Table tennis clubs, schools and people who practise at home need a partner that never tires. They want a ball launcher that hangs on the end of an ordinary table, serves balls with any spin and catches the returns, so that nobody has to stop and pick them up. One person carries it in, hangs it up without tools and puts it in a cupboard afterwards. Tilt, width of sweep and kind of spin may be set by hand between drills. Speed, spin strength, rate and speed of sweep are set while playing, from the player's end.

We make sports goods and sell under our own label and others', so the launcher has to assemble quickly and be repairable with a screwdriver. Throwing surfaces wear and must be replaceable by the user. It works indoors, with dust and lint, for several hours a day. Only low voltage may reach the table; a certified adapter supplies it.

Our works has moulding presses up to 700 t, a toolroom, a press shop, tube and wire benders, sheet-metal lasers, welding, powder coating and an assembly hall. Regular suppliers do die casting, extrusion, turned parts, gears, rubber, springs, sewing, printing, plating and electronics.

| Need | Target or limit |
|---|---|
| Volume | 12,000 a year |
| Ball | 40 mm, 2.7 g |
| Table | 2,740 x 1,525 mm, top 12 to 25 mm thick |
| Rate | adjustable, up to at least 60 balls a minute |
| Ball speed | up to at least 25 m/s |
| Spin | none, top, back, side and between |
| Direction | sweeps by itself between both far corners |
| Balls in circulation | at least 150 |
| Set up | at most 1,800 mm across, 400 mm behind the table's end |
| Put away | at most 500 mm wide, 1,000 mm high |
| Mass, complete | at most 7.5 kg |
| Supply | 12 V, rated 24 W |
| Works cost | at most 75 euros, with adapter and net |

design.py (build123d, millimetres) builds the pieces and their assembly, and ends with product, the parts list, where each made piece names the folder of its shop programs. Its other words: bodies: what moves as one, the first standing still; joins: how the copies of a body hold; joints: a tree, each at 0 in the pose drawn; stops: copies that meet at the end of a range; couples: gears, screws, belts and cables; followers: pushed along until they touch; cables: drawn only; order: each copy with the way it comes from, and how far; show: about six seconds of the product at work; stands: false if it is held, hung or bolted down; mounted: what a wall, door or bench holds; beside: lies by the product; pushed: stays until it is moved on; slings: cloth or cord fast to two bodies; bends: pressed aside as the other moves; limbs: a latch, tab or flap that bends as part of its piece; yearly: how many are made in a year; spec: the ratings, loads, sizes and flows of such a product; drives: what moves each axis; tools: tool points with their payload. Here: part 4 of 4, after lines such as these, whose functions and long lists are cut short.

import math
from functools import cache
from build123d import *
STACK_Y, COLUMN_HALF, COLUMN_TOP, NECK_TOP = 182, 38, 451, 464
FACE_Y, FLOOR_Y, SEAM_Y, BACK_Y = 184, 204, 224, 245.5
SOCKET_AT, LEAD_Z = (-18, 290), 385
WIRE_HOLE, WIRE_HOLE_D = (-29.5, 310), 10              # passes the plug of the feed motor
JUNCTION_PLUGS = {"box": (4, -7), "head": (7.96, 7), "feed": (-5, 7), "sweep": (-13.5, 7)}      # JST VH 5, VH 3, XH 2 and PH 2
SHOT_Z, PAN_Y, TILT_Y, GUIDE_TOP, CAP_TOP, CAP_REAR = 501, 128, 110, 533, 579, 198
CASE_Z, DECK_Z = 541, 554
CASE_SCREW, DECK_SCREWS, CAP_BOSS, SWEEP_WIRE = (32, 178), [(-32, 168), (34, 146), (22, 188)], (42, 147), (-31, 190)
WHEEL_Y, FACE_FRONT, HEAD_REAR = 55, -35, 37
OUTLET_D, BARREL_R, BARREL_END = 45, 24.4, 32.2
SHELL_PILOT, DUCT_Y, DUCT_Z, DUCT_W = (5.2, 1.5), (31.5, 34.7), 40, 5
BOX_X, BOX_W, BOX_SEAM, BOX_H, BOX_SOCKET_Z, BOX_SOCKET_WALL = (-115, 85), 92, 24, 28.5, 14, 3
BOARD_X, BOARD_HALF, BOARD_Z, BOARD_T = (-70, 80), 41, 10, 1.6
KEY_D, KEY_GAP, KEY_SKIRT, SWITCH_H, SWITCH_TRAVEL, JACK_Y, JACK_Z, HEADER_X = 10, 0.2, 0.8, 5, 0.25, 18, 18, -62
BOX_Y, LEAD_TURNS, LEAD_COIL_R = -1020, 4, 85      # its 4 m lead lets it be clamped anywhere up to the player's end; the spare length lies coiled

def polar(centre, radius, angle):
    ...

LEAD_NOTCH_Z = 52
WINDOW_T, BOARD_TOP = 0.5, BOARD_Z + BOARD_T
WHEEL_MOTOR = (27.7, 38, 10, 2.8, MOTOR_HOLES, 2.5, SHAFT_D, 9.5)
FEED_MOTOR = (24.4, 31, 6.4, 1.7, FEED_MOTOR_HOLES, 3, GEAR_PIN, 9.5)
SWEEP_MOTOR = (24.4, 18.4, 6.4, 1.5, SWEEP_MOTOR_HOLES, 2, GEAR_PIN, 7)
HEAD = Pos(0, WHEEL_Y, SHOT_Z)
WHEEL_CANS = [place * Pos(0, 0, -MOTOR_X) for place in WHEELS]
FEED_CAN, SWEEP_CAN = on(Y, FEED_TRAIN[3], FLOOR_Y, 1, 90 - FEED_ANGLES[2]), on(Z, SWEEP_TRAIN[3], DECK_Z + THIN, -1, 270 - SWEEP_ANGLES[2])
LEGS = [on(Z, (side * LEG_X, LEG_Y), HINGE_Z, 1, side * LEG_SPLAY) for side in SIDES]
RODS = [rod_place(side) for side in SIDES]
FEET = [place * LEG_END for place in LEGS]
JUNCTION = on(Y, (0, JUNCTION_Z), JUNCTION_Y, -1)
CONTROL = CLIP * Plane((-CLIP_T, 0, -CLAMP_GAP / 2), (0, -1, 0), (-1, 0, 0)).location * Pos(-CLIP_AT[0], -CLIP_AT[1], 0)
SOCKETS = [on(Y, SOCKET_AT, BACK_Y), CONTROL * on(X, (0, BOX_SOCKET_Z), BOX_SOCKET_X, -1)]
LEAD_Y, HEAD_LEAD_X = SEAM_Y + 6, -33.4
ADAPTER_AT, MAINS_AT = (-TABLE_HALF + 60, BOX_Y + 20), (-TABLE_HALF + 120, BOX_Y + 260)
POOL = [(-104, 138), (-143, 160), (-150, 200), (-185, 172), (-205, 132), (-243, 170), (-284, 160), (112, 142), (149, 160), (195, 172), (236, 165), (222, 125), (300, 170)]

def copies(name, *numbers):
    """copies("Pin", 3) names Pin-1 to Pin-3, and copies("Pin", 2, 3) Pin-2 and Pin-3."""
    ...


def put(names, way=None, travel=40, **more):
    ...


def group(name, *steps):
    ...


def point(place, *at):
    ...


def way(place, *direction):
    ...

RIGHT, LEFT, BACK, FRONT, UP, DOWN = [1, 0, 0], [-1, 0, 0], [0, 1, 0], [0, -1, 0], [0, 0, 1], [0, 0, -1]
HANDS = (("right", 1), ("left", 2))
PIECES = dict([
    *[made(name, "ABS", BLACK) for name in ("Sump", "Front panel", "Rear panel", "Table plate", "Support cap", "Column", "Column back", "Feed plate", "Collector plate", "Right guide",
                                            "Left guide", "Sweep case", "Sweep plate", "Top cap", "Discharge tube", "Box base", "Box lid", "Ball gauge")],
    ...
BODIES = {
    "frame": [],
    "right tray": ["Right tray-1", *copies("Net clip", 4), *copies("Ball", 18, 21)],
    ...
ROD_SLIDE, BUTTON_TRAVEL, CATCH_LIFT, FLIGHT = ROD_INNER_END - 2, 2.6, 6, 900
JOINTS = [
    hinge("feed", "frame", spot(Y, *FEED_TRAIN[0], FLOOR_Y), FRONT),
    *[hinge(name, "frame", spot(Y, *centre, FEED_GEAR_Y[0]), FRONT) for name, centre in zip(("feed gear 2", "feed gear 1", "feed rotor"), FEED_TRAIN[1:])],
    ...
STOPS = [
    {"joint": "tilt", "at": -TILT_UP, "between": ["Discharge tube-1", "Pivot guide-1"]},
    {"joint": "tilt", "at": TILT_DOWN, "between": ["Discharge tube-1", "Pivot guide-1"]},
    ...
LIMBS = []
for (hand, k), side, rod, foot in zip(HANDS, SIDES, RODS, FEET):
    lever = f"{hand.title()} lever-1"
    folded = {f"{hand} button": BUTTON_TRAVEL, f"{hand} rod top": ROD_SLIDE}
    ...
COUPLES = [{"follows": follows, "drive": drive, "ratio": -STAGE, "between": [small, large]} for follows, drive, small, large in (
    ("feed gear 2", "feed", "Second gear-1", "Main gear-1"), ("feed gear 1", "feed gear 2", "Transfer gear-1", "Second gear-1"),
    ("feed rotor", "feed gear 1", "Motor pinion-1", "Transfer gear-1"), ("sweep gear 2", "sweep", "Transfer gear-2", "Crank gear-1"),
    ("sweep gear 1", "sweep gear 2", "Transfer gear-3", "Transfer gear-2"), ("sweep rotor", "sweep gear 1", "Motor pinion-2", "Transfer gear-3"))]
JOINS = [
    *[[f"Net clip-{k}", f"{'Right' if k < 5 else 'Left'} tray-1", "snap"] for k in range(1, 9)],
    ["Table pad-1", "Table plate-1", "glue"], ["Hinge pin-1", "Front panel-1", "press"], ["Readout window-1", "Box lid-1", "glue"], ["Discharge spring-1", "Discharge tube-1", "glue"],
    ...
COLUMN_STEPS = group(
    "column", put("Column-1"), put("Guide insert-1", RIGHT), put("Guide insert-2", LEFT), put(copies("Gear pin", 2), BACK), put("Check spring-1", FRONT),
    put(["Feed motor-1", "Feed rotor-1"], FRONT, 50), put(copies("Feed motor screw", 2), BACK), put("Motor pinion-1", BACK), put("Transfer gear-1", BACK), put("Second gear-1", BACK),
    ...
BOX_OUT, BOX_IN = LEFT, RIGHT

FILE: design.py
ORDER = [
    put("Sump-1"), put("Front panel-1", FRONT), put(copies("Front panel screw", 6), BACK), put("Rear panel-1", BACK), put(copies("Rear panel screw", 6), BACK),
    put(copies("Column stud", 2), BACK), COLUMN_STEPS, put("@column", UP, 200), put(copies("Column nut", 2), UP), put("Plug-1", BACK, 10),
    put("Rod holder-1", BACK), put(copies("Holder screw", 4), BACK, 60), put(copies("Rod pin", 3), BACK), put("Centre rod-1", BACK, 20),
    *[step for (hand, k), rod in zip(HANDS, RODS) for step in (
        group(f"{hand} rod", put(f"Upper rod-{k}"), put([f"Button spring-{k}", f"Snap button-{k}"], path=[[0, -3.9, 0], way(rod, 0, 0, -70)]),
              put(f"Lower rod-{k}", way(rod, 0, 0, -1), 120, aside={f"Snap button-{k}": [0, -BUTTON_TRAVEL, 0]})),
        put(f"@{hand} rod", BACK, 20))],
    put("Holder cover-1", BACK), put(copies("Holder cover screw", 6), BACK),
    group("support", put("Table plate-1"), put("Table pad-1", DOWN, 10), *[step for k, (place, foot) in enumerate(zip(LEGS, FEET), 1) for step in (
        put(f"Leg-{k}", DOWN, 90), put(f"Leg pin-{k}", way(place, 3 - 2 * k, 0, 0), 25),
        group(f"foot {k}", put([f"Foot stud-{k}", f"Leg cap-{k}"]), put(f"Foot nut-{k}", way(foot, 0, 0, -1))), put(f"@foot {k}", way(foot, 0, 0, 1)))],
          put("Support cap-1", UP), put(copies("Support screw", 2), UP)),
    put("@support", FRONT, 60), put("Hinge pin-1", RIGHT, 130),
    put("Right tray-1", [1, 0, 0.2], 100), put("Left tray-1", [-1, 0, 0.2], 100), put(["Pivot bush-1", "Pivot bush-3"], FRONT, 20), put(["Pivot bush-2", "Pivot bush-4"], BACK, 20),
    put(["Tray screw-1", "Tray screw-3"], FRONT, 20), put(["Tray screw-2", "Tray screw-4"], BACK, 20),
    put(copies("Net clip", 8), UP, 20),
    *[step for k, outward in ((1, RIGHT), (2, LEFT)) for step in (
        group(f"post {k}", put(f"Post clamp-{k}"), put(f"Post-{k}", outward), put(f"Clamp screw-{k}", DOWN), put(f"Thrust pad-{k}", path=[[0, 0, 6], [0, 30, 0]]), put(f"Post cap-{k}", UP)), put(f"@post {k}", outward))],
    put("Centre pocket-1", along="Centre rod-1"), *[put(f"Rod pocket-{k}", along=f"Upper rod-{k}") for k in (1, 2)],
    *[step for hand, k in HANDS for step in (put(f"{hand.title()} net-1", in_place="threaded"), put(f"{hand.title()} wing-1", in_place="threaded"))],
    group("control box", put("Box base-1"), put("Box clip-1", BOX_IN), put(copies("Clip screw", 2), BOX_IN, 50), put("Socket-2", BACK), put("Socket nut-2", FRONT, 15),
          put("Control board-1", BOX_OUT), put(copies("Board screw", 5), BOX_OUT),
          group("lid", put("Box lid-1"), put("Readout window-1", BOX_OUT), put(copies("Key cap", 9), BOX_IN)), put("@lid", BOX_OUT), put(copies("Box screw", 3), BOX_IN, 60),
          put("Clamp screw-3", DOWN), put("Thrust pad-3", path=[[0, 0, 6], [30, 0, 0]])),
    put("@control box", LEFT, 60), put("Plug-2", BACK, 10), put(["Power adapter-1", "Mains plug-1", "Ball gauge-1", "Carrying strap-1"], UP), put(copies("Ball", 9, 8 + len(POOL)), UP, 60),
]


def cable(d, colour, *stretches):
    """Each stretch names a body and the points on it that the cable passes."""
    points = [(body, Vector(p)) for body, *route in stretches for p in route]
    heading = lambda k: (points[min(k + 1, len(points) - 1)][1] - points[k][1]).normalized() + (points[k][1] - points[max(k - 1, 0)][1]).normalized() if 0 < k < len(points) - 1 \
        else points[max(k, 1)][1] - points[max(k, 1) - 1][1]
    return {"d": d, "finish": f"{colour} rubber", "through": [[body, list(p), list(heading(k).normalized())] for k, (body, p) in enumerate(points)]}


def terminal(place, motor, side):
    return Vector(point(place, side * (motor[0] / 2 - 3), 0, -motor[1] - 1.4))


def socket_pin(place, k, beyond=0):
    return point(place, *polar((0, 0), 2.8, 72 * k), -12 - beyond)


def plug_pin(name, k, beyond=0):
    """Where pole k leaves a plug of the junction board."""
    poles, pitch, height = {"box": (5, 3.96, 11), "head": (3, 3.96, 11), "feed": (2, 2.5, 7), "sweep": (2, 2, 6)}[name]
    x, y = JUNCTION_PLUGS[name]
    return point(JUNCTION, x + pitch * ((poles - 1) / 2 - k), y, BOARD_T + height + beyond)


def motor_leads():
    leads = []
    for k, (colour, side) in enumerate((("red", 1), ("black", -1))):
        o, wire = 0.8 * side, 1.3
        feed, sweep = terminal(FEED_CAN, FEED_MOTOR, side), terminal(SWEEP_CAN, SWEEP_MOTOR, side)
        top, bottom = terminal(WHEEL_CANS[1], WHEEL_MOTOR, side), terminal(WHEEL_CANS[0], WHEEL_MOTOR, side)
        (x, z), duct_y, duct_z = WIRE_HOLE, WHEEL_Y + sum(DUCT_Y) / 2, SHOT_Z - DUCT_Z + o
        leads += [
            cable(wire, colour, ("frame", plug_pin("feed", k), plug_pin("feed", k, 6), (-16 + o, 214, 327), (x + 1 + o, 212, z + 2), (x + o, FLOOR_Y + 1, z), (x + o, 195, z - 9),
                                 (x + o, 194, 235), (-31 + o, 190, 212), (-37 + o, 179, 197), (-42, 168, 187 + 4 * o), feed + Vector(4, -3, 0), feed)),
            cable(wire, colour, ("frame", plug_pin("sweep", k), plug_pin("sweep", k, 6), (-19 + o, 215, 348), (-27 + o, 214, 380), (-27 + o, 215, NECK_TOP - 12),
                                 (-27 + o, 215, NECK_TOP + 20), (-30 + o, 196, 516), (SWEEP_WIRE[0] + o, SWEEP_WIRE[1], GUIDE_TOP - 4), (SWEEP_WIRE[0] + o, SWEEP_WIRE[1], DECK_Z + 4),
                                 (-31 + o, 181, 572), sweep + Vector(-7, 9, 0), sweep)),
            cable(wire, colour, ("roll", HEAD_SPLICE, (-38, 74 + o, 462), (-42, 66 + o, 487), (-43.6, 64 + o, SHOT_Z), (-45, 62 + o, 514), (-52, top.Y, 529), top + Vector(-3.5, 0, -6), top)),
            cable(wire, colour, ("roll", HEAD_SPLICE, (-38, 83, 453 + o), (-39, 86, duct_z - 2), (-34, duct_y, duct_z), (-26, duct_y, duct_z), (0, duct_y, duct_z), (26, duct_y, duct_z), (34, duct_y, duct_z),
                                 (45, 83, duct_z - 2), (54, 73, duct_z - 4), bottom + Vector(4, 4, -1.5 - 2 * k), bottom))]
    return leads


HEAD_SPLICE, LEAD_START = (HEAD_LEAD_X, 84, SHOT_Z - LEAD_NOTCH_Z), (6, 214, 353)
CORES = ("red", "black", "yellow", "blue", "white")      # 12 V and the returns of top wheel, bottom wheel, feed and sweep, in the order of the poles
SPARE_LEAD = [(*polar((-700, -500), LEAD_COIL_R, 180 - 45 * k), 2.5 + 5.2 * (LEAD_TURNS - k / 8)) for k in range(8 * LEAD_TURNS + 1)]
# Supply: mains 100-240 V, by the lead and the adapter, gives 12 V 3 A at the barrel jack of the control board, behind a 3 A fuse and a polarity MOSFET.
# Rails on the board: 12 V for the motors, 2.4 A with all four at their rated torque; 5 V 0.1 A for the controller, the four readouts and the nine keys,
# from a linear regulator behind its own diode and reservoir, so that a dip of the motor rail doesn't reset them.
# Each motor has a low-side MOSFET of 8.5 A, a flyback diode, a shunt that the controller reads, and a resettable fuse:
# top and bottom wheel 1.05 A rated, 4.3 A stalled, fuse 1.5 A; feed 0.2 A and 0.67 A, fuse 0.25 A; sweep 0.1 A and 0.33 A, fuse 0.12 A.
# The controller starts the wheels on a ramp and cuts their duty back within 20 ms when the supply current passes 2 A, so a stall current flows no longer than that;
# a motor that stays over 1.5 times its rated current for half a second is jammed, and pauses all four. Its shunt is read while its MOSFET is on:
# two stalled wheels that get 0.8 A each from the supply then still show about (0.8 x 4.3)^0.5 = 1.85 A, over the 1.6 A that count as a jam.
# One five-core cable of 0.5 mm2 carries 12 V and the four switched returns from the box (JST VH, 10 A) over two GX12 pairs to the junction board in the column.
# There the feed, the sweep and the three-core lead that loops out to the head each have a keyed plug. The start key pauses all four.
# At every pause a second MOSFET shorts each wheel motor, once its driver is off, and so brakes the wheel; there is no encoder or fan.
CABLES = [
    cable(4, "black", ("frame", (*MAINS_AT, 6.85), (MAINS_AT[0], MAINS_AT[1] - 40, 4), (ADAPTER_AT[0], ADAPTER_AT[1] + 100, 6), (ADAPTER_AT[0], ADAPTER_AT[1] + 52, 15))),
    cable(3.5, "black", ("frame", (ADAPTER_AT[0], ADAPTER_AT[1] - 52, 15), (ADAPTER_AT[0], ADAPTER_AT[1] - 90, 10), point(CONTROL, 170, -120, -10), point(CONTROL, 150, 0, JACK_Z),
                         point(CONTROL, 120, JACK_Y, JACK_Z), point(CONTROL, BOARD_X[1], JACK_Y, JACK_Z))),
    cable(9, "black", ("frame", point(CONTROL, BOX_X[1] + 27, JACK_Y, JACK_Z), point(CONTROL, BOARD_X[1], JACK_Y, JACK_Z))),      # 5.5 x 2.1 barrel plug
    *[cable(1.6, colour, ("frame", socket_pin(SOCKETS[1], k), socket_pin(SOCKETS[1], k, 5), *[point(CONTROL, HEADER_X - reach, 3.96 * (2 - k), BOARD_TOP + 4) for reach in (22, 12, 4)]))
      for k, colour in enumerate(CORES)],
    cable(5, "black", ("frame", point(SOCKETS[1], 0, 0, 26), point(SOCKETS[1], 0, 0, 60), (-787, -750, 150), (-787, -620, 45), *SPARE_LEAD, (-765, -300, 3), (-640, 40, 20), (-300, 276, 60),
                       (-140, 280, 190), (-90, 284, 268), (-42, 291, SOCKET_AT[1] - 2), (SOCKET_AT[0] - 5, 285, SOCKET_AT[1]), point(SOCKETS[0], 0, 0, 26))),
    *[cable(1.6, colour, ("frame", socket_pin(SOCKETS[0], k), socket_pin(SOCKETS[0], k, 8), (-3 - 3 * k, 213, 306), plug_pin("box", k, 7), plug_pin("box", k))) for k, colour in enumerate(CORES)],
    *[cable(1.3, colour, ("frame", plug_pin("head", k), plug_pin("head", k, 6), (LEAD_START[0] + 2 - k, 212, 346), LEAD_START)) for k, colour in enumerate(CORES[:3])],
    cable(3, "black", ("frame", LEAD_START, (2, 218, 366), (-12, 226, 380), (-28, LEAD_Y, LEAD_Z), (-35, LEAD_Y, LEAD_Z), (-42, LEAD_Y, LEAD_Z), (-52, LEAD_Y, LEAD_Z),
                       (-73, 232, 385), (-88, 225, 367), (-90, 205, 349), (-89, 180, 354)),
          ("roll", (-72, 118, 422), (-46, 111, 444), (HEAD_LEAD_X, 98, HEAD_SPLICE[2]), (HEAD_LEAD_X, 90, HEAD_SPLICE[2]), HEAD_SPLICE)),
    *motor_leads(),
]


def serve(count, sweep, flight=FLIGHT):
    running = lambda part, swing: {"feed": 120 * (count - part), "sweep": sweep + swing, "top wheel": 1440 * (count - part), "bottom wheel": 1080 * (count - part)}
    return [{"move": running(0.4, -12), "seconds": 0.7, "steady": True}, {"move": {**running(0, 12), "shot": flight}, "seconds": 0.45, "steady": True},
            {"move": {"shot": 0}, "seconds": 0.02}]


SHOW = [*serve(1, 108), *serve(2, 252), {"move": {"tilt": 22, "roll": 45}, "seconds": 0.9}, *serve(3, 468, 650), {"move": {"tilt": -10, "roll": -90}, "seconds": 1.1}, *serve(4, 612)[:2]]

product = {
    "name": "S6-PRO table tennis robot",
    "yearly": 12000,
    "pieces": PIECES,
    "bodies": BODIES,
    "joins": JOINS,
    "joints": JOINTS,
    "stops": STOPS,
    "limbs": LIMBS,
    "couples": COUPLES,
    # with the levers at 0 the crank swings the head through all of its range; each notch outward leaves more of it to lost motion
    "followers": [*[{"joint": "pan", "between": [lever, "Crank gear-1"], "pushed": True} for lever in ("Right lever-1", "Left lever-1")],
                  {"joint": "detent", "between": ["Detent ball-1", "Discharge tube-1"], "toward": -1}],
    "bends": [["Discharge spring-1", "Ball-22"]],
    "slings": [sling for hand, _ in HANDS for sling in ([f"{hand.title()} net-1", "frame", f"{hand} rod top"], [f"{hand.title()} net-1", f"{hand} rod top", f"{hand} tray"],
                                                         [f"{hand.title()} wing-1", "frame", f"{hand} rod top"])],
    # At 12 V the feed turns at 25 rpm and its three fingers lift up to 75 balls a minute; the head sweeps 30 times a minute;
    # the tyres run at 34 m/s and throw a ball at about 30 m/s.
    "drives": [
        {"joint": "feed", "by": ["Feed motor-1", "Feed rotor-1"], "rated": 0.45, "peak": 1.5, "speed": 150},
        {"joint": "sweep", "by": ["Sweep motor-1", "Sweep rotor-1"], "rated": 0.15, "peak": 0.5, "speed": 180},
        {"joint": "bottom wheel", "by": ["Wheel motor-1", "Wheel rotor-1"], "rated": 0.007, "peak": 0.035, "speed": 78000},
        {"joint": "top wheel", "by": ["Wheel motor-2", "Wheel rotor-2"], "rated": 0.007, "peak": 0.035, "speed": 78000},
    ],
    "tools": [{"on": "Head face-1", "at": point(HEAD, 0, FACE_FRONT, -OUTLET_D / 2), "payload_kg": 0.0027}],
    "cables": CABLES,
    "order": ORDER,
    "show": SHOW,
    # It hangs on the table's end: the pad lies on top and the levelling feet bear under it. Folded, it stands on its two panels.
    "stands": False,
    "mounted": ["Table pad-1", "Post clamp-1", "Post clamp-2", "Box clip-1"],
    "beside": ["Ball gauge-1", "Carrying strap-1"],
    "spec": {"grams": 6700, "volts": 12, "watts": 24, "size": [1590, 1500, None]},
}
